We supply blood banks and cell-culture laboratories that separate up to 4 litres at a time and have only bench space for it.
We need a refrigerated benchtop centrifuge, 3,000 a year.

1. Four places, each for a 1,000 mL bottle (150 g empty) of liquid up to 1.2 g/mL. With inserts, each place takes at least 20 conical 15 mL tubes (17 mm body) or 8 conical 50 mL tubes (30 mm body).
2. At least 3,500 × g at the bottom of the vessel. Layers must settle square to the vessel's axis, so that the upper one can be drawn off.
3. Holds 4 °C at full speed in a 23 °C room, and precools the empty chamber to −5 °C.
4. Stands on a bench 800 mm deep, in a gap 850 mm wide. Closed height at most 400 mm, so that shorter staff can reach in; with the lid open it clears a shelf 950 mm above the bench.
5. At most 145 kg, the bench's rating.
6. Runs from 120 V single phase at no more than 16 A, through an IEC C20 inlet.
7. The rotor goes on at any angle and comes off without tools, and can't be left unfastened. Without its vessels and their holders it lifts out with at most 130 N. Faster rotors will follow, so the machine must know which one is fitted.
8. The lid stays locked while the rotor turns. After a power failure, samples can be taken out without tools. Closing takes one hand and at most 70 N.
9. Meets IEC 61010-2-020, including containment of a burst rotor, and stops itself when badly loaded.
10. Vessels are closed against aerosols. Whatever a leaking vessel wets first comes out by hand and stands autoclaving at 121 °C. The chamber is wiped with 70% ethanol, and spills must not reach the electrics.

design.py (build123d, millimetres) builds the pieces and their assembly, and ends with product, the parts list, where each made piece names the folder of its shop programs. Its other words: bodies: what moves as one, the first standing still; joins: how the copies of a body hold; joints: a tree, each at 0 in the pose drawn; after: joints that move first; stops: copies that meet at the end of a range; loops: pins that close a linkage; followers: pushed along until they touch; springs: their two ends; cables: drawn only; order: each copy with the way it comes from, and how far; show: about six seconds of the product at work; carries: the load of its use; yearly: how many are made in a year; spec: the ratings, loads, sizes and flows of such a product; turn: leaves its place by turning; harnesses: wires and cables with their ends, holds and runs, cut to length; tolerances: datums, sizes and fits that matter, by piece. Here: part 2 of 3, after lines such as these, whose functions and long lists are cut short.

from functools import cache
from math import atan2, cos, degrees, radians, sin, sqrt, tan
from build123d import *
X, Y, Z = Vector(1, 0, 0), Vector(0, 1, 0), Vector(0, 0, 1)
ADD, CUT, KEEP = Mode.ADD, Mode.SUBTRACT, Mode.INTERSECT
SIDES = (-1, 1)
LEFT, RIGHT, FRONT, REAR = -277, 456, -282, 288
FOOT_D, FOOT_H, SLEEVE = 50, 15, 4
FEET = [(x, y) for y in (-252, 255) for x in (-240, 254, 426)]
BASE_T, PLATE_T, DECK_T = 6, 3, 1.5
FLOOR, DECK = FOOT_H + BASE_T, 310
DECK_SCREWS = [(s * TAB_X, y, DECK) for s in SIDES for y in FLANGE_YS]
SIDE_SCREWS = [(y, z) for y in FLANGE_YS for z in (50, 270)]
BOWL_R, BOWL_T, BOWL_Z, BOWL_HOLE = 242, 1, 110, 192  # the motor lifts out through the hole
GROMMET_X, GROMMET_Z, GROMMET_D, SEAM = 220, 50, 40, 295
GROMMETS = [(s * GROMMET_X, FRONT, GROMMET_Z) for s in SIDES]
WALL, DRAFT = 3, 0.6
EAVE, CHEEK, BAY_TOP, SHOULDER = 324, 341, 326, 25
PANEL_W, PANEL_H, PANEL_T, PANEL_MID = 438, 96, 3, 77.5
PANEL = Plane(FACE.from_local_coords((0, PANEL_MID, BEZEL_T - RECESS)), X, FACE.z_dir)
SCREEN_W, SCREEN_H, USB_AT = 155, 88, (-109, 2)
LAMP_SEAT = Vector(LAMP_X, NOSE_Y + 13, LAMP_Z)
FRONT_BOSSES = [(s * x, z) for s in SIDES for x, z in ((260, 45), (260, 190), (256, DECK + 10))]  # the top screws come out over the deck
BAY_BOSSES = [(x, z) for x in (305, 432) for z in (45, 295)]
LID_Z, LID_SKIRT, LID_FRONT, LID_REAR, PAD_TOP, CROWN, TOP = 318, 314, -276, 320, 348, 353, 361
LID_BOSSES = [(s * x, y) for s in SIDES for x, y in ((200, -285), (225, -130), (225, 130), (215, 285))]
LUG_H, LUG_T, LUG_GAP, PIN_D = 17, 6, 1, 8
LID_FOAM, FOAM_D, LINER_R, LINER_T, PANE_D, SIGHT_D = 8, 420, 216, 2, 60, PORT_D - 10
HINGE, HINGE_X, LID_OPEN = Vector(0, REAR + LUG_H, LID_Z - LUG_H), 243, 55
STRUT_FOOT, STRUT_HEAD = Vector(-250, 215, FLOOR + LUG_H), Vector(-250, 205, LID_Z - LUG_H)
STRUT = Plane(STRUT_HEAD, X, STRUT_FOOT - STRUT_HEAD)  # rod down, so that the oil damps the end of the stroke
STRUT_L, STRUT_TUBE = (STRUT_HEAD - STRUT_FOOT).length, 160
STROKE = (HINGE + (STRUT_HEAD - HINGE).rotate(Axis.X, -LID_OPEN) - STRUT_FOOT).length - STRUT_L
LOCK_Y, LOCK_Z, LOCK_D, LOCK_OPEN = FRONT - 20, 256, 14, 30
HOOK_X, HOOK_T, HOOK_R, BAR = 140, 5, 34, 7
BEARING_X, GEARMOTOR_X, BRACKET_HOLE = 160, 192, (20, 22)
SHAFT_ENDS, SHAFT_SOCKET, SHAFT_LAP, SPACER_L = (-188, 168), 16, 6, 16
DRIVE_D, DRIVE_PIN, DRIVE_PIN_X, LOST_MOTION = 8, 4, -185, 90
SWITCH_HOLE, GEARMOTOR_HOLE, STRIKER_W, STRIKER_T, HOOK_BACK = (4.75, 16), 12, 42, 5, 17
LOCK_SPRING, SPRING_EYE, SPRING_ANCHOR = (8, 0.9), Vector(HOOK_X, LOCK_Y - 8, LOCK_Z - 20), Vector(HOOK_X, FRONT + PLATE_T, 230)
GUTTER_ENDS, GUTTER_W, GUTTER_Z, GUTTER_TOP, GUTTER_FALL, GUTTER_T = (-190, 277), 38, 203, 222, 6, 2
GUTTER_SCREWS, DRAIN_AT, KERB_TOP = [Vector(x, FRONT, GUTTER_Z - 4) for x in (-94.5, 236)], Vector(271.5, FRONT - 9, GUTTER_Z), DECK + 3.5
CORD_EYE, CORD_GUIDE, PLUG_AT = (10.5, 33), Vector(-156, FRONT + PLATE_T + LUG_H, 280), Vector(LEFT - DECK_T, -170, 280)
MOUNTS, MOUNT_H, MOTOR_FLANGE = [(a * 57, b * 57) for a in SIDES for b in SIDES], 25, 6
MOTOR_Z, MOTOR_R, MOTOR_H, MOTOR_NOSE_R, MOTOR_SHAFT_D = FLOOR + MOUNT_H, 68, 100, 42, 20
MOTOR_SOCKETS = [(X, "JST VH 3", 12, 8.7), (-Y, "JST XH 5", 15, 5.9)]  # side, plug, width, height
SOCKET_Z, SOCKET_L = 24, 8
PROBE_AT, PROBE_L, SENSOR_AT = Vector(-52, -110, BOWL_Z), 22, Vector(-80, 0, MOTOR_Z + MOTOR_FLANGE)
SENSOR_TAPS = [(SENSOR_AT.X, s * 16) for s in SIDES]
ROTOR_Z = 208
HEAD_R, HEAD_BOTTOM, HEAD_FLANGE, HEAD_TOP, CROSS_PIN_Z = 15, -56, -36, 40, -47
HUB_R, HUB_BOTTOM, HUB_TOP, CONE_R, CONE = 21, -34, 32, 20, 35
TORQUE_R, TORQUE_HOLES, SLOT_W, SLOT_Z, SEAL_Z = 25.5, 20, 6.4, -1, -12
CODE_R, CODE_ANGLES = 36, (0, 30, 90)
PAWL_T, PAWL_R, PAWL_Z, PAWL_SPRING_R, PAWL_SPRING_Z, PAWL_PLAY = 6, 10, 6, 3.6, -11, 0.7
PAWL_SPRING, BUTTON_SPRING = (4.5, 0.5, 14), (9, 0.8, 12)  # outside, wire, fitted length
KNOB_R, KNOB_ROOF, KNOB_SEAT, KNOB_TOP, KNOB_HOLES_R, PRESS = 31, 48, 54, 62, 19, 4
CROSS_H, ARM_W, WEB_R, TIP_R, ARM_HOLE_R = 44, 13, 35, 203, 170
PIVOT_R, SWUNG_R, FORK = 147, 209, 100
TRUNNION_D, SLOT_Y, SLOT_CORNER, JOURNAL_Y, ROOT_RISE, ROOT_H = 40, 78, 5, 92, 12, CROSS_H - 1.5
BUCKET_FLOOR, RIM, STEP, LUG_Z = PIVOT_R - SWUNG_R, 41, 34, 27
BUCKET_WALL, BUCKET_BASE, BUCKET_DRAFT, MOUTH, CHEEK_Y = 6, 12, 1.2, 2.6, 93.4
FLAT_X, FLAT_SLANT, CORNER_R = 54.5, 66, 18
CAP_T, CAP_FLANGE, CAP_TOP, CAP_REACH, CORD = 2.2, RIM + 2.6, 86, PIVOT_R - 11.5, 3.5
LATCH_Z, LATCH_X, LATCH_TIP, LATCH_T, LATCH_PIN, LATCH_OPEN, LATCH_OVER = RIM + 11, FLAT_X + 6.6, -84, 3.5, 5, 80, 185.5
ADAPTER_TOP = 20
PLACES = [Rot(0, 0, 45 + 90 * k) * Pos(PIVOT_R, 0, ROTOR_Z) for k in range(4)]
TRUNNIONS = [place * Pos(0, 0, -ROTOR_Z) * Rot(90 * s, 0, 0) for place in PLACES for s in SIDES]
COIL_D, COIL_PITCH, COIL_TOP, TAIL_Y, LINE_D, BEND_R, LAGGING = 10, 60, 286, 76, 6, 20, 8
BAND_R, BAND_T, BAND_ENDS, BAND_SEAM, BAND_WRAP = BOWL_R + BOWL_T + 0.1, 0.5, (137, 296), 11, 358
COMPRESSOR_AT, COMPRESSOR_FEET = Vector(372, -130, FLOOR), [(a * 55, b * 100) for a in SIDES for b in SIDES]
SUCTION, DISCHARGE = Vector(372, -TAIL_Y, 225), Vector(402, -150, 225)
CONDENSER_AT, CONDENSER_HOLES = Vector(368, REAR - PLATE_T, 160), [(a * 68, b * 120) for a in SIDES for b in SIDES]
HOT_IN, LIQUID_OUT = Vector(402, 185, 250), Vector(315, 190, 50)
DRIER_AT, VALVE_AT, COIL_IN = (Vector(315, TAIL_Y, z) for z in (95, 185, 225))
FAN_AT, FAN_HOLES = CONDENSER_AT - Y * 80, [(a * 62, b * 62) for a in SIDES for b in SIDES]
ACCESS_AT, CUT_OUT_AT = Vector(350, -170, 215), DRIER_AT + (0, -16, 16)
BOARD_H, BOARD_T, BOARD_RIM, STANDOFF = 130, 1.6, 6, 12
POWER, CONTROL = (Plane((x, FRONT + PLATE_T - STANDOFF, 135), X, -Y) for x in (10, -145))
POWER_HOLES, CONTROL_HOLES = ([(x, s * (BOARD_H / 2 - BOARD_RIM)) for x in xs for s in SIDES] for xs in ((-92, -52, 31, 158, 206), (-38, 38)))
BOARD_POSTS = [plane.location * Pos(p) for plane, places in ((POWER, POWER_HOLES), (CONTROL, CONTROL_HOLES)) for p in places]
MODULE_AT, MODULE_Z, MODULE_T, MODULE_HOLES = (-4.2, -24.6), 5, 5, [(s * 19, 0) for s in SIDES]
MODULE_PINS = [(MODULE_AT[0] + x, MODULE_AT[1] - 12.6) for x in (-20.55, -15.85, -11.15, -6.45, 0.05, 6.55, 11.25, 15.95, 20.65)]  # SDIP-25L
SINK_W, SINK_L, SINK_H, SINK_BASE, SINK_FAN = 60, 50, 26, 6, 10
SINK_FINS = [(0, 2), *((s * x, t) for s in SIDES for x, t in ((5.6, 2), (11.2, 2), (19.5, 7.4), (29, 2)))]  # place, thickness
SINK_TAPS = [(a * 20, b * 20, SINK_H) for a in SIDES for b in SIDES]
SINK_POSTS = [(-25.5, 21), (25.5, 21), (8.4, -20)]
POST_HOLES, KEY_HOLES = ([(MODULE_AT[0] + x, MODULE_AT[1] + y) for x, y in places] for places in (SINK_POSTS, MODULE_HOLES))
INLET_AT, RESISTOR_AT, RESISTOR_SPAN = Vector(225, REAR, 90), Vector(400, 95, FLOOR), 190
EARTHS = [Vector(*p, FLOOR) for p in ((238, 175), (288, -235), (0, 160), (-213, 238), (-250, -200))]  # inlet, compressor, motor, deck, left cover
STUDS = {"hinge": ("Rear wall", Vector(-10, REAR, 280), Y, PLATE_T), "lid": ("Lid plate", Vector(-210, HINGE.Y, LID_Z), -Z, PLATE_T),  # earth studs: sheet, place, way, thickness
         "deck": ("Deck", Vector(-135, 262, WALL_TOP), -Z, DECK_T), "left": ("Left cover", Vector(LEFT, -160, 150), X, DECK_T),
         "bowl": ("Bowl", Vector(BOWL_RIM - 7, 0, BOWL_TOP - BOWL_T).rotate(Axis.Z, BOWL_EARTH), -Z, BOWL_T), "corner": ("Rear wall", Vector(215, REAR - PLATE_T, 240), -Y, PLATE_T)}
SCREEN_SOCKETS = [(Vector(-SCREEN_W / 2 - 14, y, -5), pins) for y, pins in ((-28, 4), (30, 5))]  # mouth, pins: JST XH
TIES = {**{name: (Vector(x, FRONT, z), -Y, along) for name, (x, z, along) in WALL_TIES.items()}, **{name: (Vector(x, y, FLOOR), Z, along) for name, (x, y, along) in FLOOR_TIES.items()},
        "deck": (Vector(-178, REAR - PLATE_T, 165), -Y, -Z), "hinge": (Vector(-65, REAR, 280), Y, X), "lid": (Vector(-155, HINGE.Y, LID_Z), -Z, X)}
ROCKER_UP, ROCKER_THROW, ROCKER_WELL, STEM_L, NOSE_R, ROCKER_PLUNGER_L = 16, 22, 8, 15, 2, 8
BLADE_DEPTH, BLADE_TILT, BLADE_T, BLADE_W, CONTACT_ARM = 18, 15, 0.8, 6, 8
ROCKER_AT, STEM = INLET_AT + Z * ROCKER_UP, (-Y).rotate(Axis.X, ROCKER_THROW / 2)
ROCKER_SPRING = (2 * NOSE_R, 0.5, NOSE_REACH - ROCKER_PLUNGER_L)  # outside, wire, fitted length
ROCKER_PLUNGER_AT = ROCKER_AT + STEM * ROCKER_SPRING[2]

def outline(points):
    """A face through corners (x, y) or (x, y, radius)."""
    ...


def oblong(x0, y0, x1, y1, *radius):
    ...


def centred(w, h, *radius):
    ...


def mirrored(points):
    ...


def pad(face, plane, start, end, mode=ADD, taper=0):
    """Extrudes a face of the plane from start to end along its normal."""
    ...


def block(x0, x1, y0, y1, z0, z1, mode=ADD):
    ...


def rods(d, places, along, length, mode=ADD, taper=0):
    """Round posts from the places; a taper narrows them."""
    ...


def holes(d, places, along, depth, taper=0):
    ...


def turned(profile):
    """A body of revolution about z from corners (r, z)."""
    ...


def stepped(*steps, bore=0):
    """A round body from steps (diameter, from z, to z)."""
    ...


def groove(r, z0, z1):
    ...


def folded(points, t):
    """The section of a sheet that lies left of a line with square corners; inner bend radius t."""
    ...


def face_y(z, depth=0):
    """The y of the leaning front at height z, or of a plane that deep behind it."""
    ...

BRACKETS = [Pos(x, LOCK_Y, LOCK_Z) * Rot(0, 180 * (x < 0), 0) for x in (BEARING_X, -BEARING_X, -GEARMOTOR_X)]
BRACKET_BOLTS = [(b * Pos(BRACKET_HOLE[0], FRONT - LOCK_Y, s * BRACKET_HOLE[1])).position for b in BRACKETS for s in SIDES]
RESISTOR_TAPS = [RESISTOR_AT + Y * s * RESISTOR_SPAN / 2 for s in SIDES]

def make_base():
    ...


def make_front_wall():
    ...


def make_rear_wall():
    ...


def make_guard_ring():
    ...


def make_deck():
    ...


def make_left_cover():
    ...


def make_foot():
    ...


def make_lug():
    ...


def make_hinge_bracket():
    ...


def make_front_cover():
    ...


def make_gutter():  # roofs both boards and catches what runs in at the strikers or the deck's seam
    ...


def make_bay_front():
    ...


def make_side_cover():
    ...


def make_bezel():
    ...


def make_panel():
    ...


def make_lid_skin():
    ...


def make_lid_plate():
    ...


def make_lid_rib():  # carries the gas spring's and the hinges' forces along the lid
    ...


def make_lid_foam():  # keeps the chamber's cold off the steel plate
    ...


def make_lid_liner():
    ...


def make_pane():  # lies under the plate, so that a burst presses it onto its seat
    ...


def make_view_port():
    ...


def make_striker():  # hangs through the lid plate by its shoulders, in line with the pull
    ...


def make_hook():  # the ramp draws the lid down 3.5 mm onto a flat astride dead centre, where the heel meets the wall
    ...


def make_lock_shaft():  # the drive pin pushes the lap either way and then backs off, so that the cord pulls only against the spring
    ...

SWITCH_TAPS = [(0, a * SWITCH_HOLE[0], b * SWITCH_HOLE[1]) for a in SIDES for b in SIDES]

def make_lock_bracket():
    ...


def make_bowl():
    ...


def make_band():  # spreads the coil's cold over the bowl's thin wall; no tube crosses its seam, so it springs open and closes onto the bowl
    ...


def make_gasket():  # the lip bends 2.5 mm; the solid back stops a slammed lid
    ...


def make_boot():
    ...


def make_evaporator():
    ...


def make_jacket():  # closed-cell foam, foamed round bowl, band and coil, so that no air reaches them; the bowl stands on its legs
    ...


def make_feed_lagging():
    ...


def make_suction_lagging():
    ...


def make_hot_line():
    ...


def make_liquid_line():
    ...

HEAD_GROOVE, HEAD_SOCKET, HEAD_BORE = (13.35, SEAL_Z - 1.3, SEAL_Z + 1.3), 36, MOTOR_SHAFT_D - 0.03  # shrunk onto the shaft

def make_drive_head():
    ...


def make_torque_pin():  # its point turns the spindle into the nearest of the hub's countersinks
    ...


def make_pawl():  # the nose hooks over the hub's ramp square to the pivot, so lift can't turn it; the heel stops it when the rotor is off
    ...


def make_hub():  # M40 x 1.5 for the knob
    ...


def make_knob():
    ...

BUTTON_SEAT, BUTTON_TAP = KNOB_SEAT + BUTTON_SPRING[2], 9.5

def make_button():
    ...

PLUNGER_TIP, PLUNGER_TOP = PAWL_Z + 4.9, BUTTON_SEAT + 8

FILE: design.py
PLUNGER_UPPER = [(1.5, PLUNGER_TOP), (2, PLUNGER_TOP - 0.5), (2, BUTTON_SEAT), (2.5, BUTTON_SEAT), (2.5, KNOB_ROOF), (3, KNOB_ROOF)]
PLUNGER_LOWER, PLUNGER_RELIEF = [(2, PLUNGER_TIP), (3, PLUNGER_TIP + 3)], (1.5, BUTTON_SEAT, BUTTON_SEAT + 1.6)


def make_plunger():
    with BuildPart() as plunger:
        add(turned([(0, PLUNGER_TOP), *PLUNGER_UPPER, *PLUNGER_LOWER[::-1], (0, PLUNGER_TIP)]))
        groove(*PLUNGER_RELIEF)
    return plunger.part


def spring(outer, wire, length):
    return stepped((outer, 0, length), bore=outer - 2 * wire)


def make_pawl_spring():
    return spring(*PAWL_SPRING)


def make_lock_spring():  # holds the hooks shut
    return spring(*LOCK_SPRING, (SPRING_ANCHOR - SPRING_EYE).length)


def make_button_spring():
    return spring(*BUTTON_SPRING)


# ---- Rotor

def trunnion():
    """A journal with 0.5 of end play; its elliptical root leads the bucket's pull round into the arm."""
    r, tip = TRUNNION_D / 2 - 0.1, SLOT_Y + 0.5
    with BuildPart() as pin:
        with BuildSketch(Plane.XZ):
            add(outline([(0, tip), (r - 4.5, tip), (r, tip + 4.5), (r, JOURNAL_Y), (r + ROOT_RISE, FORK - 0.1), (r + ROOT_RISE + 16, FORK + 2), (0, FORK + 2)]))
            with Locations((r + ROOT_RISE, JOURNAL_Y)):
                Ellipse(ROOT_RISE, FORK - 0.1 - JOURNAL_Y, mode=CUT)
        revolve(axis=Axis.Z)
        with BuildSketch():
            SlotCenterPoint((-20, 0), (0, 0), ROOT_H)
        extrude(amount=FORK + 2, mode=KEEP)
    return pin.part


def cross_arms():
    """Four arms whose heads fan out to carry the trunnions."""
    edge = ARM_W / sqrt(2)
    flank = [(WEB_R, WEB_R - edge, 20), (FORK + edge, FORK, 12), (PIVOT_R + 26, FORK, 3.5)]
    quarter = [(u, -v, r) for u, v, r in flank[::-1]] + flank + [(TIP_R / sqrt(2), TIP_R / sqrt(2), 100)]
    plan = outline([(*tuple(Vector(u, v).rotate(Axis.Z, 45 + 90 * k))[:2], r) for k in range(4) for u, v, r in quarter])
    with BuildPart() as dish:
        pad(mirrored([(7, ARM_HOLE_R - 15, 8), (32, ARM_HOLE_R + 14, 6)]), Plane.XY, CROSS_H / 2, CROSS_H / 2 - 3, taper=30)
    with BuildPart() as cross:
        pad(plan, Plane.XY, 0, CROSS_H / 2, taper=3.5)
        fillet(cross.edges().group_by(Axis.Z)[-1], 2)
        with PolarLocations(0, 4):
            add(dish.part, mode=CUT)
        mirror(about=Plane.XY)
    return cross.part


def on_trunnions(x, y):
    """The same place on all eight trunnions."""
    return [(place * Pos(x, 0, y)).position for place in TRUNNIONS]


def make_cross():
    with BuildPart() as cross:
        add(cross_arms())
        add([place * trunnion() for place in TRUNNIONS])
        Hole(HUB_R)
        with PolarLocations(ARM_HOLE_R, 4):
            Hole(5)
    return cross.part


def bucket_corners(grow):
    """The bucket's six-sided room, grown all round."""
    x, tip = FLAT_X + grow, (FLAT_SLANT + grow) / cos(radians(30))
    y = tip - x * tan(radians(30))
    return [(*p, CORNER_R + grow) for p in ((x, -y), (x, y), (0, tip), (-x, y), (-x, -y), (0, -tip))]


def bucket_plan(grow):
    return outline(bucket_corners(grow))


def bucket_room():
    with BuildPart() as room:
        pad(bucket_plan(0), Plane.XY, RIM, BUCKET_FLOOR, taper=BUCKET_DRAFT)
        fillet(room.edges().group_by(Axis.Z)[0], 15)
    return room.part


def bucket_section(z, wall, cheek=0, tip=6, corner=0):
    """The bucket's outside at height z; its cheeks spread the trunnions' pull over the walls."""
    (x, y, _), face, radius = bucket_corners(wall)[1], cheek or bucket_plan(wall).bounding_box().max.Y, 8 if cheek else 20
    return Pos(0, 0, z) * mirrored([(tip, -face, radius), (x, -y - corner, 22), (x, y + corner, 22), (tip, face, radius)])


def bucket_forging():
    """The dies part at the lugs; above them the cheeks draw in to clear the arms."""
    with BuildPart() as bucket:
        loft([bucket_section(BUCKET_FLOOR - BUCKET_BASE, 2.8), bucket_section(-52, 3.3), bucket_section(4, 4.4, CHEEK_Y - 0.5, 29),
              bucket_section(LUG_Z, BUCKET_WALL, CHEEK_Y, 29.5, 2), bucket_section(RIM, BUCKET_WALL - 0.3, CHEEK_Y - 1, 11, 2)], ruled=True)
        fillet(bucket.edges().group_by(Axis.Z)[0], 19)
        with BuildSketch(Plane.YZ.shift_origin((0, 0, LUG_Z))):  # lugs for the latch
            Circle(4)
            Rectangle(8, 4, align=(Align.CENTER, Align.MIN), mode=CUT)
        extrude(amount=LATCH_X + LATCH_T, both=True)
        add(bucket_room(), mode=CUT)
    return bucket.part


def make_bucket():
    with BuildPart() as slot:
        with BuildSketch(Plane.XZ.offset(SLOT_Y)) as seat:
            SlotCenterPoint((0, -50), (0, 0), TRUNNION_D)
        extrude(amount=JOURNAL_Y - SLOT_Y)
        fillet(slot.edges().group_by(Axis.Y)[-1], SLOT_CORNER)
        pad(seat.sketch_local.face(), Plane.XZ, JOURNAL_Y, CHEEK_Y + 1, taper=-45)  # clears the trunnion's root
    with BuildPart() as bucket:
        add(bucket_forging())
        pad(bucket_plan(MOUTH), Plane.XY, STEP, RIM, CUT)
        with PolarLocations(0, 2):
            add(slot.part, mode=CUT)
    return bucket.part


def swing_room(t):
    """Two cones about the trunnions, inside which cap and latch clear the arms as the bucket swings."""
    reach, radius = CAP_REACH - t * sqrt(2), CAP_TOP + 8 - t
    return Rot(90, 0, 0) * turned([(0, -reach), (radius, radius - reach), (radius, reach - radius), (0, reach)])


@cache
def cap_form(t):
    """The cap's dome, t inside its skin."""
    with BuildPart() as form:
        pad(bucket_plan(MOUTH - 0.1 - t), Plane.XY, STEP, CAP_TOP - t, taper=DRAFT)
        add(swing_room(t), mode=KEEP)
        with Locations([(0, s * 52, CAP_TOP + 40) for s in SIDES]):  # finger hollows beside a ridge
            Sphere(56 + t, rotation=(0, -90, 0), mode=CUT)
    return form.part


def make_cap():
    with BuildPart() as cap:
        add(cap_form(0))
        split(bisect_by=Plane.XY.offset(CAP_FLANGE))
        pad(bucket_plan(BUCKET_WALL), Plane.XY, CAP_FLANGE, CAP_FLANGE + 2.5)
        pad(bucket_plan(MOUTH - 0.25), Plane.XY, CAP_FLANGE, STEP + 0.6, taper=DRAFT)
        for s in SIDES:
            end = Vector(s * (LATCH_X - 0.2), 0, LATCH_Z)
            rods(2 * LATCH_PIN, [end], X * -s, 7, taper=-1)
            holes(LATCH_PIN, [end], X * -s, 4.6)
        add(cap_form(CAP_T), mode=CUT)
    return cap.part


LATCH_DROP = LUG_Z - 4 - LATCH_Z
LATCH_DRAFT = [(LATCH_X + 0.4, LATCH_DROP - 10), (LATCH_X + 0.05, -5), (LATCH_X + 0.25, 10)]
LATCH_HOOK = [(-14, -8, 5), (8.5, -8, 3), (8.5, -0.2), (3.5, 0.29, 5), (-4.05, -0.37, 1), (-4.05, 8, 1)]
LATCH_CHEEK = [(8, 8, 7), (-7, 8, 7), (-28, 3), (-28, -5), (-17, -7, 5), *((y, LATCH_DROP + z, *r) for y, z, *r in LATCH_HOOK), (8, -7, 5)]


def make_latch():  # each hook draws the cap onto its seal and stops 5 degrees past dead centre
    gap = LATCH_X - FLAT_X
    with BuildPart() as latch:
        pad(bucket_plan(gap + 3), Plane.XY, -5, 3, taper=DRAFT)
        pad(oblong(-13, LATCH_TIP, 13, -70, 2), Plane.XY, -5, -2.5)  # thumb tab
        pad(oblong(-5, LATCH_TIP + 0.7, 5, LATCH_TIP + 3.7, 1), Plane.XY, -5, RIM + 1.5 - LATCH_Z, taper=1)  # rests on the bucket at speed
        pad(bucket_plan(gap + 0.1), Plane.XY, 3, -5, CUT, DRAFT)
        block(-80, 80, -28, 100, -6, 4, CUT)
        add(Pos(0, 0, -LATCH_Z) * swing_room(0), mode=KEEP)
        for s in SIDES:
            pad(outline(LATCH_CHEEK), Plane.YZ, s * LATCH_X, s * (LATCH_X + LATCH_T))
        pad(mirrored(LATCH_DRAFT), Plane.XZ, -10, 28, CUT)
        holes(LATCH_PIN + 0.25, [X * -80], X, 160)
    return latch.part


def tube_places(rows, pitch):
    return [((i - (len(rows) - 1) / 2) * pitch * cos(radians(30)), (k - (n - 1) / 2) * pitch) for i, n in enumerate(rows) for k in range(n)]


TUBE_FLOOR, TUBE_FLARE = BUCKET_FLOOR + 2.8, tan(radians(0.5))


def tube_room(d, cone):
    """A conical tube's pocket, with a lead-in."""
    mouth = d / 2 + (ADAPTER_TOP - TUBE_FLOOR - cone) * TUBE_FLARE
    return turned([(0, TUBE_FLOOR), (2.5, TUBE_FLOOR), (d / 2, TUBE_FLOOR + cone), (mouth, ADAPTER_TOP - 0.7), (mouth + 0.7, ADAPTER_TOP), (0, ADAPTER_TOP)])


def tube_sleeve(d, cone, t):  # its broad foot carries the tube's load into the bucket's floor
    knee = TUBE_FLOOR + cone - 4
    coring = [(4.6, BUCKET_FLOOR), (4.9, TUBE_FLOOR, 1), (7.6, TUBE_FLOOR + 3.2, 0.8), (7.8, BUCKET_FLOOR)] if d > 20 else []
    return turned([(0, BUCKET_FLOOR), *coring, (0.34 * d, BUCKET_FLOOR), (d / 2 + t, knee), (d / 2 + t + (ADAPTER_TOP - knee) * TUBE_FLARE + 0.03, ADAPTER_TOP), (0, ADAPTER_TOP)])


TUBES_15 = ((4, 5, 6, 5, 4), 24, 17.2, 22)  # rows, pitch, hole, cone: 15 mL conical tubes
TUBES_50 = ((3, 4, 3), 36, 30.2, 15)  # 50 mL conical tubes


def adapter(rows, pitch, d, cone):
    with BuildPart() as rack:
        with Locations(tube_places(rows, pitch)):
            add(tube_sleeve(d, cone, 1.5))
        add(bucket_room(), mode=KEEP)  # the outer feet follow the floor's round corner
        pad(bucket_plan(-1.3), Plane.XY, ADAPTER_TOP - 2.5, ADAPTER_TOP)
        for s in SIDES:  # posts to lift it by
            pad(Pos(s * (FLAT_X - 2.9), 0) * centred(2.6, 9, 1), Plane.XY, ADAPTER_TOP, ADAPTER_TOP + 38, taper=DRAFT)
        with Locations(tube_places(rows, pitch)):
            add(tube_room(d, cone), mode=CUT)
    return rack.part


def make_adapter_15():
    return adapter(*TUBES_15)


def make_adapter_50():
    return adapter(*TUBES_50)


# ---- Electrics

def board_edge(places):
    return places[0][0] - BOARD_RIM, -BOARD_H / 2, places[-1][0] + BOARD_RIM, BOARD_H / 2


def make_power_board():
    with BuildPart() as board:
        pad(oblong(*board_edge(POWER_HOLES)), Plane.XY, 0, BOARD_T)
        holes(3.5, POWER_HOLES + POST_HOLES + KEY_HOLES, Z, BOARD_T)
        holes(1.5, MODULE_PINS, Z, BOARD_T)
    return board.part


def make_control_board():
    with BuildPart() as board:
        pad(oblong(*board_edge(CONTROL_HOLES)), Plane.XY, 0, BOARD_T)
        holes(3.5, CONTROL_HOLES, Z, BOARD_T)
    return board.part


def sink_section():
    """Corners (z, x) of the finned profile."""
    comb = [p for x, t in sorted(SINK_FINS) for p in ((SINK_BASE, x - t / 2), (SINK_H, x - t / 2 + 0.3), (SINK_H, x + t / 2 - 0.3), (SINK_BASE, x + t / 2))]
    return [(0, -SINK_W / 2), *comb, (0, SINK_W / 2)]


def make_heat_sink():  # on thermal paste
    with BuildPart() as sink:
        pad(outline(sink_section()), Plane.ZX, -SINK_L / 2, SINK_L / 2)
        for d, depth in ((3, 7), (2.5, 9)):
            holes(d, MODULE_HOLES, Z, depth)
            holes(d, SINK_TAPS, -Z, depth)
        holes(3, SINK_POSTS, Z, SINK_BASE)
    return sink.part



def screw(d, length, head_d, head_h, dome=0):
    with BuildPart() as part:
        add(turned([(0, -length), (0.4 * d, -length), (d / 2, 0.12 * d - length), (d / 2, 0), (head_d / 2, 0), (head_d / 2, head_h * (0.9 - 0.7 * dome)), (head_d * (0.45 - 0.2 * dome), head_h), (0, head_h)]))
        with BuildSketch(Plane.XY.offset(head_h)):
            RegularPolygon(0.34 * d, 6)
        extrude(amount=-head_h / 2, mode=CUT)
    return part.part


def nut(d, flats, height, collar=0):
    with BuildPart() as part:
        with BuildSketch():
            RegularPolygon(flats / 2, 6, major_radius=False)
        extrude(amount=height)
        rods(flats - 0.5, [(0, 0, 0)], Z, height + collar)
        Hole(d / 2)
    return part.part


def ring_of_cord(face, cord):
    path = face.outer_wire()
    with BuildPart() as ring:
        with BuildSketch(Plane(path @ 0, z_dir=path % 0)):
            Circle(cord / 2)
        sweep(path=path)
    return ring.part


def header(mouth, out, row, w, h, depth):
    """A shroud for a plug of w x h."""
    plane = Plane(mouth, row, out)
    return extrude(plane * centred(w + 1.5, h + 1.5), -depth, mode=Mode.PRIVATE) - extrude(plane * centred(w, h), 0.5 - depth, mode=Mode.PRIVATE)


def make_motor():
    with BuildPart() as motor:
        add(stepped((124, -16, 0), (BOWL_HOLE - 8, 0, MOTOR_FLANGE), (2 * MOTOR_R, MOTOR_FLANGE, 74), (2 * MOTOR_NOSE_R, 74, MOTOR_H)))
        rods(7, [(CODE_R, 0, MOTOR_H)], Z, ROTOR_Z + HUB_BOTTOM - 1.5 - MOTOR_Z - MOTOR_H)  # pick-up for the rotor's code
        add([header(side * (MOTOR_R + SOCKET_L) + Z * SOCKET_Z, side, Z.cross(side), w, h, SOCKET_L + 0.6) for side, _, w, h in MOTOR_SOCKETS])
        holes(MOTOR_SHAFT_D + 0.1, [Z * MOTOR_H], -Z, MOTOR_H - MOTOR_FLANGE)
        holes(6.6, MOUNTS, Z, MOTOR_FLANGE)
        holes(4, SENSOR_TAPS, Z, MOTOR_FLANGE)
    return motor.part


def make_probe():
    with BuildPart() as probe:
        add(stepped((10, -PROBE_L, BOWL_T), (15, BOWL_T, 3), (4, 3, 6)))
        pad(centred(6, 4.7), Plane.XY, -PROBE_L, 5 - PROBE_L, CUT)  # JST PH 2
    return probe.part


def make_motor_shaft():  # k6; the cross hole is reamed through head and shaft together
    with BuildPart() as shaft:
        add(stepped((MOTOR_SHAFT_D, 6.1, ROTOR_Z + HEAD_BOTTOM + HEAD_SOCKET - 0.5 - MOTOR_Z)))
        holes(6, [(0, -20, ROTOR_Z + CROSS_PIN_Z - MOTOR_Z)], Y, 40)
    return shaft.part


def make_mount():
    return turned([(0, -10), (3, -10), (3, 0), (12.5, 0), (12.5, MOUNT_H), (3, MOUNT_H), (3, MOUNT_H - 8), (0, MOUNT_H - 8)])


def eared_box(w, length, h, span):
    with BuildPart() as box:
        pad(centred(w, span + 10, 2), Plane.XY, 0, 3)
        pad(centred(w, length, 2), Plane.XY, 3, h)
        holes(4.5, [Y * s * span / 2 for s in SIDES], Z, 3)
    return box.part


def strut_half(steps, eye):
    with BuildPart() as half:
        add(stepped(*steps))
        rods(17, [(-LUG_T / 2, 0, eye)], X, LUG_T)
        holes(PIN_D + 0.1, [(-LUG_T / 2, 0, eye)], X, LUG_T)
    return half.part


def make_strut_tube():
    with BuildPart() as part:
        add(strut_half([(5.8, 6, 20), (18, 20, STRUT_TUBE + 8)], 0))
        add(stepped((15, 30, STRUT_TUBE), (8.1, STRUT_TUBE, STRUT_TUBE + 8)), mode=CUT)
    return part.part


def make_strut_rod():
    piston = STRUT_TUBE - STROKE
    return strut_half([(14.9, piston - 8, piston), (8, piston, STRUT_L - 16), (5.8, STRUT_L - 16, STRUT_L - 6)], STRUT_L)


LUG_STACK = 1.5 * LUG_T + LUG_GAP


def make_hinge_pin():
    return stepped((12, -LUG_STACK - 2, -LUG_STACK), (PIN_D - 0.05, -LUG_STACK, LUG_STACK + 0.3), (6, LUG_STACK + 0.3, LUG_STACK + 1.05), (PIN_D - 0.05, LUG_STACK + 1.05, LUG_STACK + 4))


def make_clip():
    with BuildPart() as clip:
        add(stepped((12, 0, 0.7), bore=6))
        block(0, 7, -2, 2, 0, 0.7, CUT)
    return clip.part


def make_gearmotor():
    with BuildPart() as motor:
        add(stepped((28, -62, -32), (32, -32, -1.5), (28, -1.5, 0), (15.9, 0, 2.5)))
        holes(DRIVE_D + 0.1, [Z * 2.5], -Z, 15)
        holes(3, [Y * s * GEARMOTOR_HOLE for s in SIDES], -Z, 7)
    return motor.part


def make_gearmotor_shaft():
    with BuildPart() as shaft:
        add(stepped((DRIVE_D, -12.4, 20)))
        holes(DRIVE_PIN, [(-DRIVE_D, 0, DRIVE_PIN_X + GEARMOTOR_X + PLATE_T)], X, 2 * DRIVE_D)
    return shaft.part


def make_lid_switch():
    with BuildPart() as switch:
        block(0, 6.4, -10, 10, SWITCH_HOLE[1] - 2.5, HOOK_R - BAR - 3.5)
        holes(2.6, [(3.2, 0, HOOK_R - BAR)], -Z, 11.6)
        holes(2.3, SWITCH_TAPS, X, 7)
    return switch.part


def socketed(d, mouth, along, length):
    """A stub, in which a pipe of diameter d ends at mouth and leaves along the given way."""
    rods(d + 2.4, [mouth + along * 8], -along, length)
    holes(d + 0.1, [mouth], along, 8)
    holes(d - 2, [mouth], -along, 6)


def make_compressor():
    with BuildPart() as unit:
        pad(centred(146, 176, 70), Plane.XY, 14, 180)
        fillet(unit.edges().group_by(Axis.Z)[-1], 45)
        pad(centred(136, 226, 13), Plane.XY, 11, 14)
        rods(24, COMPRESSOR_FEET, Z, 11)
        holes(6.6, COMPRESSOR_FEET, Z, 14)
        block(-95, -60, -55, -5, 70, 120)
        socketed(COIL_D, SUCTION - COMPRESSOR_AT, Z, 40)
        socketed(LINE_D, DISCHARGE - COMPRESSOR_AT, Z, 40)
        socketed(LINE_D, ACCESS_AT - COMPRESSOR_AT, Z, 30)  # process stub
    return unit.part


CONDENSER_TAPS = [(x, -8, z) for x, z in CONDENSER_HOLES] + [(x, -80, z) for x, z in FAN_HOLES]


def make_condenser():
    with BuildPart() as unit:
        block(-76, 76, -80, 0, -130, 130)
        holes(136, [Y * -80], Y, 20)
        with BuildSketch(Plane.XZ):
            with GridLocations(0, 8, 1, 28):
                Rectangle(124, 6.5)
        extrude(amount=77, mode=CUT)
        rods(10, [(x, -80, z) for x, z in FAN_HOLES], Y, 10)
        holes(4, CONDENSER_TAPS, Y, 8)
        rods(7, [HOT_IN - CONDENSER_AT - Z * 11], Y, 22)
        socketed(LINE_D, HOT_IN - CONDENSER_AT, Z, 24)
        socketed(LINE_D, LIQUID_OUT - CONDENSER_AT, -Y, 25)
    return unit.part


def fan_frame(size, depth, flange, places):
    with BuildPart() as frame:
        pad(centred(size, size, 4), Plane.XY, 0, flange)
        rods(size - 0.4, [(0, 0, 0)], Z, depth)
        holes(0.96 * size, [(0, 0, 0)], Z, depth)
        for sides in ((size - 1, size / 20), (size / 20, size - 1)):
            pad(centred(*sides), Plane.XY, 0, depth / 10)
        add(stepped((0.36 * size, 0, 0.16 * depth), (size / 14, 0.16 * depth, 0.7 * depth)))
        holes(3.4 if size < 100 else 4.5, [p[:2] for p in places], Z, flange)
    return frame.part


def impeller(size, depth):
    with BuildPart() as wheel:
        with Locations([Rot(0, 0, 72 * k) * Pos(0.3 * size, 0, 0.55 * depth) * Rot(40, 0, 0) for k in range(5)]):
            Box(0.31 * size, 0.95 * depth, size / 90)
        add(stepped((0.38 * size, 0.16 * depth + 0.1, 0.95 * depth)))
        holes(size / 14 + 0.1, [(0, 0, 0)], Z, 0.7 * depth + 0.1)
    return wheel.part


def make_drier():
    with BuildPart() as drier:
        length = VALVE_AT.Z - DRIER_AT.Z
        add(turned([(2, 0), (4, 0), (10, 8), (10, length - 28), (LINE_D / 2, length - 20), (LINE_D / 2, length), (2, length)]))
        socketed(LINE_D, Vector(), -Z, 10)
        socketed(LINE_D, CUT_OUT_AT - DRIER_AT, -Y, 16)
        holes(LINE_D - 3, [CUT_OUT_AT - DRIER_AT], Y, 16)
    return drier.part


def make_valve():
    with BuildPart() as valve:
        block(-9, 9, -9, 9, 6, 32)
        rods(26, [(9, 0, 19)], X, 10)
        socketed(LINE_D, Vector(), -Z, 16)
        socketed(COIL_D, COIL_IN - VALVE_AT, Z, 18)
        holes(2, [(0, 0, 0)], Z, 40)
    return valve.part


def make_screen():
    with BuildPart() as screen:
        pad(centred(SCREEN_W, SCREEN_H), Plane.XY, 0, PANEL_T)
        pad(centred(SCREEN_W + 16, SCREEN_H + 1), Plane.XY, -9, 0)
        add([header(mouth, -X, Y, 2.5 * pins + 2.5, 5.9, 6) for mouth, pins in SCREEN_SOCKETS])
    return screen.part


def make_plug():
    with BuildPart() as plug:
        add(turned([(0, -3), (11, -3), (11, -1.5), (8, 0), (5.9, 0), (5.9, DECK_T), (6.35, DECK_T + 0.6), (5.5, 7), (4.9, 7), (4.9, 0), (0, 0)]))
        block(-3.5, 3.5, -1.5, 1.5, 0, 13)  # eye for the cord
        holes(2.5, [(0, -2, 9)], Y, 4)
    return plug.part


def make_tie_mount():
    with BuildPart() as mount:
        pad(centred(19, 19), Plane.XY, 0, 1.5)
        pad(centred(9, 6), Plane.XY, 1.5, 4.5)
        pad(centred(5, 6), Plane.XY, 1.5, 3.2, CUT)
    return mount.part


def make_usb_socket():  # USB-A
    with BuildPart() as socket:
        pad(centred(14.4, 7, 1), Plane.XY, 0, PANEL_T)
        pad(centred(24, 14, 2), Plane.XY, -14, 0)
        pad(centred(12.5, 5.1), Plane.XY, -6, PANEL_T, CUT)
        block(-5.5, 5.5, 0.2, 2, -6, 2.4)
    return socket.part


def make_inlet():  # IEC 60320 C20
    edge, floor = Vector(0, ROCKER_UP, -BLADE_DEPTH), -BLADE_DEPTH - 4
    with BuildPart() as inlet:
        pad(centred(56, 72, 4), Plane.XY, 0, 3)
        pad(centred(33.4, 65.4, 2), Plane.XY, -42, 0)
        block(-14.5, 14.5, -29, -7, -17, 3, CUT)
        for x, y in ((-6.5, -22), (6.5, -22), (0, -14)):
            block(x - 2.5, x + 2.5, y - 1, y + 1, -17, -3)
        for w, h, z in ((22.2, 29, -ROCKER_WELL), (BLADE_W + 2, 23, floor), (BLADE_W + 5.2, 2.2, floor)):  # rocker's well, contact chamber, slots for the blade's ears
            pad(Pos(0, ROCKER_UP) * centred(w, h), Plane.XY, z, 3, CUT)
        pad(outline([(ROCKER_UP - 2, floor), (ROCKER_UP + 2, floor), (ROCKER_UP, -BLADE_DEPTH)]), Plane.YZ, -BLADE_W / 2, BLADE_W / 2)  # the common terminal's knife edge
        for s in SIDES:  # the blade's rest and the fixed contact
            arm, down = (v.rotate(Axis.X, -s * BLADE_TILT) for v in (Y * s * CONTACT_ARM, -Z))
            rods(3, [edge + arm], down, 3)
        holes(3.1, [(-14, ROCKER_UP, 0)], X, 28)
        holes(3.4, [X * s * 23 for s in SIDES], Z, 3)
    return inlet.part


def make_rocker():
    throw, stem = radians(ROCKER_THROW), (-Z).rotate(Axis.X, -ROCKER_THROW / 2)
    with BuildPart() as rocker:  # a heel lands on the well's floor at each end of the throw
        pad(outline([(-12, 12 * tan(throw) - ROCKER_WELL / cos(throw)), (12, -ROCKER_WELL), (12, 4), (0, 5), (-12, 9)]), Plane.YZ, -11, 11)
        rods(3, [X * -13.9], X, 27.8)
        rods(2 * NOSE_R + 2.5, [(0, 0, 0)], stem, STEM_L)
        holes(2 * NOSE_R + 0.2, [(0, 0, 0)], stem, STEM_L)
    return rocker.part


def make_rocker_spring():
    return spring(*ROCKER_SPRING)


def make_rocker_plunger():
    with BuildPart() as plunger:
        rods(2 * NOSE_R, [(0, 0, 0)], Z, ROCKER_PLUNGER_L - NOSE_R)
        with Locations(Z * (ROCKER_PLUNGER_L - NOSE_R)):
            Sphere(NOSE_R)
    return plunger.part


def make_contact_blade():  # a greased see-saw that tips as the plunger passes the knife edge
    with BuildPart() as blade:
        pad(centred(BLADE_W, 2 * CONTACT_ARM + 4), Plane.XY, 0, BLADE_T)
        pad(centred(BLADE_W + 5, 1.6), Plane.XY, 0, BLADE_T)
    return blade.part


def make_power_module():
    with BuildPart() as module:
        pad(centred(44.4, 22), Plane.XY, MODULE_Z, MODULE_Z + MODULE_T)
        for s in SIDES:  # rows of pins
            pad(folded([(s * 10, MODULE_Z + 2), (s * 12.6, MODULE_Z + 2), (s * 12.6, 0)], 0.5), Plane.YZ, -21, 21)
        holes(3.3, MODULE_HOLES, Z, 20)
    return module.part


def at(place, up, x=None):
    """A place whose z points up the given way."""
    return Location(Plane(origin=Vector(place), x_dir=x, z_dir=up))


PIN_AXES = [HINGE - X * HINGE_X, HINGE + X * HINGE_X, STRUT_FOOT, STRUT_HEAD]
FORKS = [p + X * s * (LUG_T + LUG_GAP) for p in PIN_AXES for s in SIDES]
COOLER = Plane(POWER.from_local_coords((*MODULE_AT, BOARD_T + MODULE_Z + MODULE_T + SINK_H)), X, -Y)
PAWLS = [Pos(0, 0, ROTOR_Z) * Rot(0, 0, a) for a in (0, 180)]

if __name__ == "__main__":
    m2, m3, m3_long, m6, m6_long = screw(2, 10, 3.8, 2), screw(3, 8, 5.5, 3), screw(3, 10, 5.5, 3), screw(6, 12, 10, 6), screw(6, 20, 10, 6)
    m3_dome, m4, m5 = screw(3, 6, 5.7, 1.65, 1), screw(4, 10, 7.6, 2.2, 1), screw(5, 14, 9.5, 2.75, 1)
    side_screw, fan_screw, earth_screw = screw(3, 8, 5.7, 1.65, 1), screw(3, 16, 5.7, 1.65, 1), screw(4, 8, 7.6, 2.2, 1)
    lock_nut, earth_nut, earth_stud, toothed = nut(5, 8, 4.7, 1.5), nut(4, 7, 3.2), stepped((4, 0, 10)), stepped((8, 0.8, 1.6), bore=4.3)
    sleeve, side_washer = stepped((8, 0, SLEEVE), bore=6.2), stepped((7, 0, 0.5), bore=3.2)
    foot, lug, pin, clip, mount, bracket, hook, striker, pawl = make_foot(), make_lug(), make_hinge_pin(), make_clip(), make_mount(), make_lock_bracket(), make_hook(), make_striker(), make_pawl()
    bucket, cap, latch, seal, red, green = make_bucket(), make_cap(), make_latch(), ring_of_cord(bucket_plan(MOUTH - 0.75 + CORD / 2), CORD), make_adapter_15(), make_adapter_50()
    insert, washer, standoff = stepped((5, -8, 0), bore=4), stepped((12, 0, 1.6), bore=6.4), stepped((4.2, 0, STANDOFF), bore=3)
    bush, grommet = stepped((22, -1, 0), (LOCK_D + 1.98, 0, PLATE_T + 0.2), (LOCK_D + 2.8, PLATE_T + 0.2, 4), bore=LOCK_D + 0.15), stepped((GROMMET_D + 3, -2, 0), (GROMMET_D, 0, PLATE_T), (GROMMET_D + 6, PLATE_T, PLATE_T + 2), bore=GROMMET_D - 6)
    rotor, lock, gear, inlet = Pos(0, 0, ROTOR_Z), Pos(0, LOCK_Y, LOCK_Z), at((-GEARMOTOR_X - PLATE_T, LOCK_Y, LOCK_Z), X, Y), at(INLET_AT, Y, -X)
    hinge, rib, tie_mount, stud = make_hinge_bracket(), make_lid_rib(), make_tie_mount(), turned([(0, -8), (LATCH_PIN / 2, -8), (LATCH_PIN / 2, 0), (4.4, 0), (3.2, 2.2), (0, 3)])
    module, torque_pin = POWER.location * Pos(*MODULE_AT, BOARD_T), make_torque_pin()
    spacer, post = stepped((18, 0, SPACER_L), bore=LOCK_D + 0.2), stepped((6, 0, MODULE_Z + MODULE_T), bore=3.2)
    assembly = Compound(children=[
        make_base(),  # Base-1
        make_guard_ring(),  # Guard ring-1
        make_front_wall(),  # Front wall-1
        make_rear_wall(),  # Rear wall-1
        make_deck(),  # Deck-1
        make_left_cover(),  # Left cover-1
        *[at(p, X, -Z) * hinge for p in FORKS[:4]],  # Hinge bracket
        *[at(p, X, x) * lug for places, x in ((FORKS[4:6], Y), (FORKS[6:] + PIN_AXES[:2], -Y), ([CORD_GUIDE], -Z)) for p in places],  # Lug
        *[at(p, X, Y) * pin for p in PIN_AXES],  # Hinge pin
        *[at(p + X * (LUG_STACK + 0.3), X, -Y) * clip for p in PIN_AXES],  # Clip
        *[Pos(p) * foot for p in FEET],  # Foot
        *[at((*p, FOOT_H), -Z) * sleeve for p in FEET],  # Foot sleeve
        *[at((*p, FOOT_H - SLEEVE), -Z) * washer for p in FEET],  # Foot washer
        *[at((*p, FOOT_H - SLEEVE - 1.6), -Z) * m6 for p in FEET],  # Foot screw
        *[Pos(p) * m3_dome for p in DECK_SCREWS],  # Deck screw
        *[at((LEFT - DECK_T, *p), -X) * m3_dome for p in SIDE_SCREWS],  # Left screw
        make_side_cover(),  # Side cover-1
        *[at((RIGHT + WALL, *p), X) * side_washer for p in SIDE_SCREWS],  # Right washer
        *[at((RIGHT + WALL + 0.5, *p), X) * side_screw for p in SIDE_SCREWS],  # Right screw
        make_front_cover(),  # Front cover-1
        make_bay_front(),  # Bay front-1
        make_gutter(),  # Gutter-1
        *[at(p - Y * GUTTER_T, -Y) * m3_dome for p in GUTTER_SCREWS],  # Gutter screw
        Pos(DRAIN_AT) * stepped((10, 8 - GUTTER_Z, 0), bore=8),  # Drain pipe-1
        *[at((x, FRONT, z), Y) * insert for x, z in FRONT_BOSSES],  # Front insert
        *[at((x, FRONT, z), Y) * insert for x, z in BAY_BOSSES],  # Bay insert
        *[at((x, FRONT + PLATE_T, z), Y) * m4 for x, z in FRONT_BOSSES],  # Front screw
        *[at((x, FRONT + PLATE_T, z), Y) * m4 for x, z in BAY_BOSSES],  # Bay screw
        PANEL.location * make_bezel(),  # Bezel-1
        PANEL.location * make_panel(),  # Panel-1
        PANEL.location * make_screen(),  # Touchscreen-1
        PANEL.location * Pos(USB_AT) * make_usb_socket(),  # USB socket-1
        at(LAMP_SEAT, Y) * stepped((3, -9.6, 0), (6, 0, 1.5), (3, 1.5, 60.4)),  # Light pipe-1
        make_lid_plate(),  # Lid plate-1
        *[Pos(s * HINGE_X, 0, LID_Z + PLATE_T) * rib for s in SIDES],  # Lid rib
        make_lid_skin(),  # Lid skin-1
        Pos(0, 0, LID_Z - LID_FOAM) * make_lid_foam(),  # Lid foam-1
        Pos(0, 0, LID_Z - LID_FOAM) * make_pane(),  # Port pane-1
        Pos(0, 0, LID_Z) * make_lid_liner(),  # Lid liner-1
        make_view_port(),  # View port-1
        *[at((*p, LID_Z + PLATE_T), -Z) * insert for p in LID_BOSSES],  # Lid insert
        *[at((*p, LID_Z), -Z) * m4 for p in LID_BOSSES],  # Lid screw
        *[lock * at(X * s * HOOK_X, -Y, X) * striker for s in SIDES],  # Striker
        STRUT.location * make_strut_tube(),  # Gas spring-1
        STRUT.location * make_strut_rod(),  # Gas spring rod-1
        *[p * bracket for p in BRACKETS],  # Lock bracket
        *[at(p - Y * PLATE_T, -Y) * m5 for p in BRACKET_BOLTS],  # Bracket screw
        *[at(p + Y * PLATE_T, Y) * lock_nut for p in BRACKET_BOLTS],  # Bracket nut
        *[p * Rot(0, 90, 0) * bush for p in BRACKETS[:2]],  # Lock bush
        lock * make_lock_shaft(),  # Lock shaft-1
        *[lock * at(X * s * HOOK_X, X, Y) * hook for s in SIDES],  # Hook
        *[lock * at(X * s * (HOOK_X + HOOK_T / 2), X * s) * spacer for s in SIDES],  # Lock spacer
        at(SPRING_EYE, SPRING_ANCHOR - SPRING_EYE) * make_lock_spring(),  # Lock spring-1
        gear * make_gearmotor(),  # Gearmotor-1
        gear * make_gearmotor_shaft(),  # Gearmotor shaft-1
        *[gear * Pos(0, s * GEARMOTOR_HOLE, PLATE_T) * m3 for s in SIDES],  # Gearmotor screw
        lock * at((DRIVE_PIN_X, 3, 0), -Y) * stepped((DRIVE_PIN, 0, 10)),  # Drive pin-1
        lock * Pos(-BEARING_X, 0) * make_lid_switch(),  # Lid switch-1
        lock * Pos(3.2 - BEARING_X, 0, HOOK_R - BAR) * stepped((2.5, -8, 0)),  # Lid switch button-1

        *[lock * at(X * (6.4 - BEARING_X) + p, X) * m2 for p in SWITCH_TAPS[1::2]],  # Switch screw
        at(PLUG_AT, X) * make_plug(),  # Release plug-1
        at(CORD_GUIDE, X) * turned([(2, -4.5, 2), (5.5, -4.5), (5.5, -3), (4.1, -3), (4.1, 3), (4.5, 3), (4.1, 4.5), (2, 4.5, 2)]),  # Cord bush-1
        *[Pos(*p, FLOOR) * mount for p in MOUNTS],  # Motor mount
        Pos(0, 0, MOTOR_Z) * make_motor(),  # Motor-1
        Pos(0, 0, MOTOR_Z) * make_motor_shaft(),  # Motor shaft-1
        *[Pos(*p, MOTOR_Z + MOTOR_FLANGE) * m6 for p in MOUNTS],  # Motor screw
        Pos(SENSOR_AT) * eared_box(14, 22, 14, 32),  # Imbalance sensor-1
        *[Pos(*p, SENSOR_AT.Z + 3) * m4 for p in SENSOR_TAPS],  # Sensor screw
        rotor * make_drive_head(),  # Drive head-1
        rotor * at((0, -30, CROSS_PIN_Z), Y) * stepped((6, 0, 60)),  # Cross pin-1
        rotor * Pos(0, 0, SEAL_Z) * Solid.make_torus(14.25, 1),  # Head O-ring-1
        *[p * Pos(TORQUE_R, 0, HUB_BOTTOM - 14) * torque_pin for p in PAWLS],  # Torque pin
        *[p * at((PAWL_R, 0, PAWL_Z), -Y, X) * pawl for p in PAWLS],  # Pawl
        *[p * at((PAWL_R, -9, PAWL_Z), Y) * stepped((3, 0, 18)) for p in PAWLS],  # Pawl pin
        *[p * Pos(PAWL_SPRING_R, 0, PAWL_SPRING_Z) * make_pawl_spring() for p in PAWLS],  # Pawl spring
        rotor * make_cross(),  # Rotor cross-1
        rotor * make_hub(),  # Hub-1
        rotor * make_knob(),  # Knob-1
        rotor * make_button(),  # Button-1
        rotor * make_plunger(),  # Plunger-1
        rotor * Pos(0, 0, KNOB_SEAT) * make_button_spring(),  # Button spring-1
        *[p * bucket for p in PLACES],  # Bucket
        *[p * red for p in PLACES[::2]],  # Adapter 15 mL
        *[p * green for p in PLACES[1::2]],  # Adapter 50 mL
        *[p * cap for p in PLACES],  # Cap
        *[p * Pos(0, 0, (RIM + CAP_FLANGE) / 2) * seal for p in PLACES],  # Cap seal
        *[p * Pos(0, 0, LATCH_Z) * latch for p in PLACES],  # Latch
        *[p * at((s * (LATCH_X + LATCH_T + 0.2), 0, LATCH_Z), X * s) * stud for p in PLACES for s in SIDES],  # Latch pin
        make_bowl(),  # Bowl-1
        Rot(0, 0, BAND_SEAM) * make_band(),  # Cooling band-1
        make_gasket(),  # Rim gasket-1
        make_boot(),  # Motor boot-1
        make_jacket(),  # Foam jacket-1
        Pos(PROBE_AT) * make_probe(),  # Temperature probe-1
        make_evaporator(),  # Evaporator-1
        make_feed_lagging(),  # Feed lagging-1
        make_suction_lagging(),  # Suction lagging-1
        make_hot_line(),  # Discharge pipe-1
        make_liquid_line(),  # Liquid pipe-1
        Pos(COMPRESSOR_AT) * make_compressor(),  # Compressor-1
        *[Pos(COMPRESSOR_AT + (*p, 14)) * m6_long for p in COMPRESSOR_FEET],  # Compressor screw
        Pos(CONDENSER_AT) * make_condenser(),  # Condenser-1
        *[at(CONDENSER_AT + (x, PLATE_T, z), Y) * m4 for x, z in CONDENSER_HOLES],  # Condenser screw
        at(FAN_AT, -Y, X) * fan_frame(140, 38, 3, FAN_HOLES),  # Fan-1
        at(FAN_AT, -Y, X) * impeller(140, 38),  # Fan impeller-1
        *[at(FAN_AT + (x, -3, z), -Y) * m4 for x, z in FAN_HOLES],  # Fan screw
        Pos(DRIER_AT) * make_drier(),  # Drier-1
        Pos(VALVE_AT) * make_valve(),  # Expansion valve-1
        Pos(ACCESS_AT) * stepped((LINE_D, 0, 35), (11, 35, 50), (13, 50, 60)),  # Access valve-1
        at(CUT_OUT_AT, -Y) * stepped((LINE_D, 0, 14), (22, 14, 40)),  # Pressure switch-1
        inlet * make_inlet(),  # Mains inlet-1
        inlet * Pos(0, ROCKER_UP) * make_rocker(),  # Mains rocker-1
        at(ROCKER_AT, STEM) * make_rocker_spring(),  # Rocker spring-1
        at(ROCKER_PLUNGER_AT, STEM) * make_rocker_plunger(),  # Rocker plunger-1
        inlet * Pos(0, ROCKER_UP, -BLADE_DEPTH) * Rot(BLADE_TILT, 0, 0) * make_contact_blade(),  # Contact blade-1
        *[inlet * Pos(s * 23, 0, 3) * m3_dome for s in SIDES],  # Inlet screw
        *[Pos(p) * toothed for p in EARTHS],  # Earth lock washer
        *[Pos(p + Z * 1.6) * earth_screw for p in EARTHS],  # Earth screw
        *[at(p - out * t, out) * earth_stud for _, p, out, t in STUDS.values()],  # Earth stud
        *[at(p, out) * toothed for _, p, out, _ in STUDS.values()],  # Stud lock washer
        *[at(p + out * 1.6, out) * earth_nut for _, p, out, _ in STUDS.values()],  # Earth nut
        Pos(RESISTOR_AT) * eared_box(80, 172, 40, RESISTOR_SPAN),  # Brake resistor-1
        *[Pos(p + Z * 3) * m4 for p in RESISTOR_TAPS],  # Resistor screw
        *[at(p, Y) * grommet for p in GROMMETS],  # Grommet
        *[at(*place) * tie_mount for place in TIES.values()],  # Tie mount
        *[p * Pos(0, 0, -STANDOFF) * standoff for p in BOARD_POSTS],  # Standoff
        POWER.location * make_power_board(),  # Power board-1
        CONTROL.location * make_control_board(),  # Control board-1
        *[p * Pos(0, 0, BOARD_T) * m3 for p in BOARD_POSTS],  # Board screw
        module * make_power_module(),  # Power module-1
        module * Pos(0, 0, MODULE_Z + MODULE_T) * make_heat_sink(),  # Heat sink-1
        *[module * at((*p, MODULE_Z), -Z) * m3_long for p in MODULE_HOLES],  # Sink screw
        *[module * Pos(p) * post for p in SINK_POSTS],  # Sink post
        *[module * at((*p, -BOARD_T), -Z) * fan_screw for p in SINK_POSTS],  # Post screw
        COOLER.location * fan_frame(SINK_L, SINK_FAN, SINK_FAN, SINK_TAPS),  # Sink fan-1
        COOLER.location * impeller(SINK_L, SINK_FAN),  # Sink fan impeller-1
        *[COOLER.location * Pos(x, y, SINK_FAN) * fan_screw for x, y, _ in SINK_TAPS],  # Sink fan screw
    ])


def made(folder, material, finish, **more):
    return {"folder": folder, "material": material, "finish": finish, **more}


def unit(name, material, finish, grams, **more):
    return {"bought": name, "material": material, "finish": finish, "grams": grams, **more}


def thread(male, d, pitch, z0, z1):
    return {"male": male, "d": d, "pitch": pitch, "from": [0, 0, z0], "to": [0, 0, z1]}


def tapped_at(d, pitch, places, depth):
    return [{"male": False, "d": d, "pitch": pitch, "from": Vector(p), "to": Vector(p) + depth} for p in places]


def copies(name, last, first=1):
    return [f"{name}-{k}" for k in range(first, last + 1)]


def put(names, way=None, travel=30, **more):
    names = names if isinstance(names, list) else [names if names[0] == "@" or names[-1].isdigit() else names + "-1"]
    return {"put": names, **({"from": way, "travel": travel} if way is not None else {}), **more}


def group(name, *steps):
    return {"group": name, "steps": steps}


def joint(name, kind, on, moves, place, axis, span=None, **more):
    return {"name": name, "type": kind, "on": on, "moves": moves, "at": place, "axis": axis, **({"range": span} if span else {}), **more}


def end(copy, by, place, out, row=None, **more):
    return {"on": copy, "by": by, "at": place, "out": out, **({"row": row} if row is not None else {}), **more}


def sockets(board, **refs):
    return {name: {"board": f"{board} board-1", "ref": ref} for name, ref in refs.items()}


def ties(radius, *names):
    return {name: {"tie": f"Tie mount-{k}", "at": place + up * (4.5 + radius), "along": along.normalized()} for k, (name, (place, up, along)) in enumerate(TIES.items(), 1) if name in names}


def wires(a, b, size, amps, **nets):
    """Wires from pin to like pin; each net has its colour."""
    return [[net, f"{a}.{k}", f"{b}.{k}", f"{size} {colour}", amps] for k, (net, colour) in enumerate(nets.items(), 1)]


def on_base(k, away):
    return end(f"Earth screw-{k}", "ring M4", EARTHS[k - 1], away, Z)


def on_stud(name, away):
    _, place, out, _ = STUDS[name]
    return end(f"Earth stud-{STUD_NUMBER[name]}", "ring M4", place, away, out)


def studded(name):
    k, out = STUD_NUMBER[name], STUDS[name][2]
    return put(f"Earth stud-{k}", -out, 15), put(f"Stud lock washer-{k}", out, 15), put(f"Earth nut-{k}", out, 15)


def bolted(k):
    return put(copies("Bracket screw", 2 * k, 2 * k - 1), -Y), put(copies("Bracket nut", 2 * k, 2 * k - 1), Y)


def earth(name, after, metal, way, chassis):
    return {"name": f"{name} earth", "after": after, "ends": {"unit": metal, "stud": chassis}, "holds": ties(1.8, *way), "runs": [["unit", *way, "stud"]], "wires": wires("unit", "stud", "AWG14 flex", 0, PE="green-yellow")}


def act(name, moved, grip, place, by, curve, **more):
    return {"act": name, "joint": moved, "from": curve[0][0], "to": curve[-1][0], "grip": grip, "at": place, "by": by, "curve": curve, "source": "worked", **more}


def on_bucket(*place):
    return (PLACES[0] * Pos(place)).position


GREY, WHITE, STEEL, PH = "#a9aaac paint", "#d9dadc paint", "mild steel S235", "stainless steel 17-4PH"  # 17-4PH bar is bought aged to H1150
MOTOR = "three-phase induction motor 110 V 750 W from 4200 to 15200 rpm with Hall speed sensor, inductive rotor pick-up and thermal cut-out"
GEARMOTOR = "planetary gearmotor 32 mm 12 V 8 W 15 rpm 3 Nm with position sensor"
GAS_SPRING = "gas spring 8/18 350 N with eyes and end damping"
SWITCH = "sealed long-stroke subminiature microswitch with leads"
FAN, SMALL_FAN = "axial fan 140 x 38 120 V 25 W", "axial fan 50 x 10 12 V 1 W"
INLET = "mains inlet C20 120 V 16 A with filter, fuse and rocker switch 6 N (plunger sprung at 1.5 N/mm, free length 14 mm)"
CLICK = ["Rocker plunger-1", "Contact blade-1"]
FOUR = list(enumerate(PLACES, 1))
ADAPTERS = ["Adapter 15 mL-1", "Adapter 50 mL-1", "Adapter 15 mL-2", "Adapter 50 mL-2"]
SCREEN_ENDS = [end("Touchscreen-1", f"JST XH {pins}", PANEL.from_local_coords(mouth), -X, PANEL.y_dir) for mouth, pins in SCREEN_SOCKETS]
MOTOR_ENDS = [end("Motor-1", plug, side * (MOTOR_R + SOCKET_L) + Z * (MOTOR_Z + SOCKET_Z), side, Z.cross(side)) for side, plug, *_ in MOTOR_SOCKETS]
LID_GRIP = (0, face_y(CHEEK - 14), CHEEK - 14)
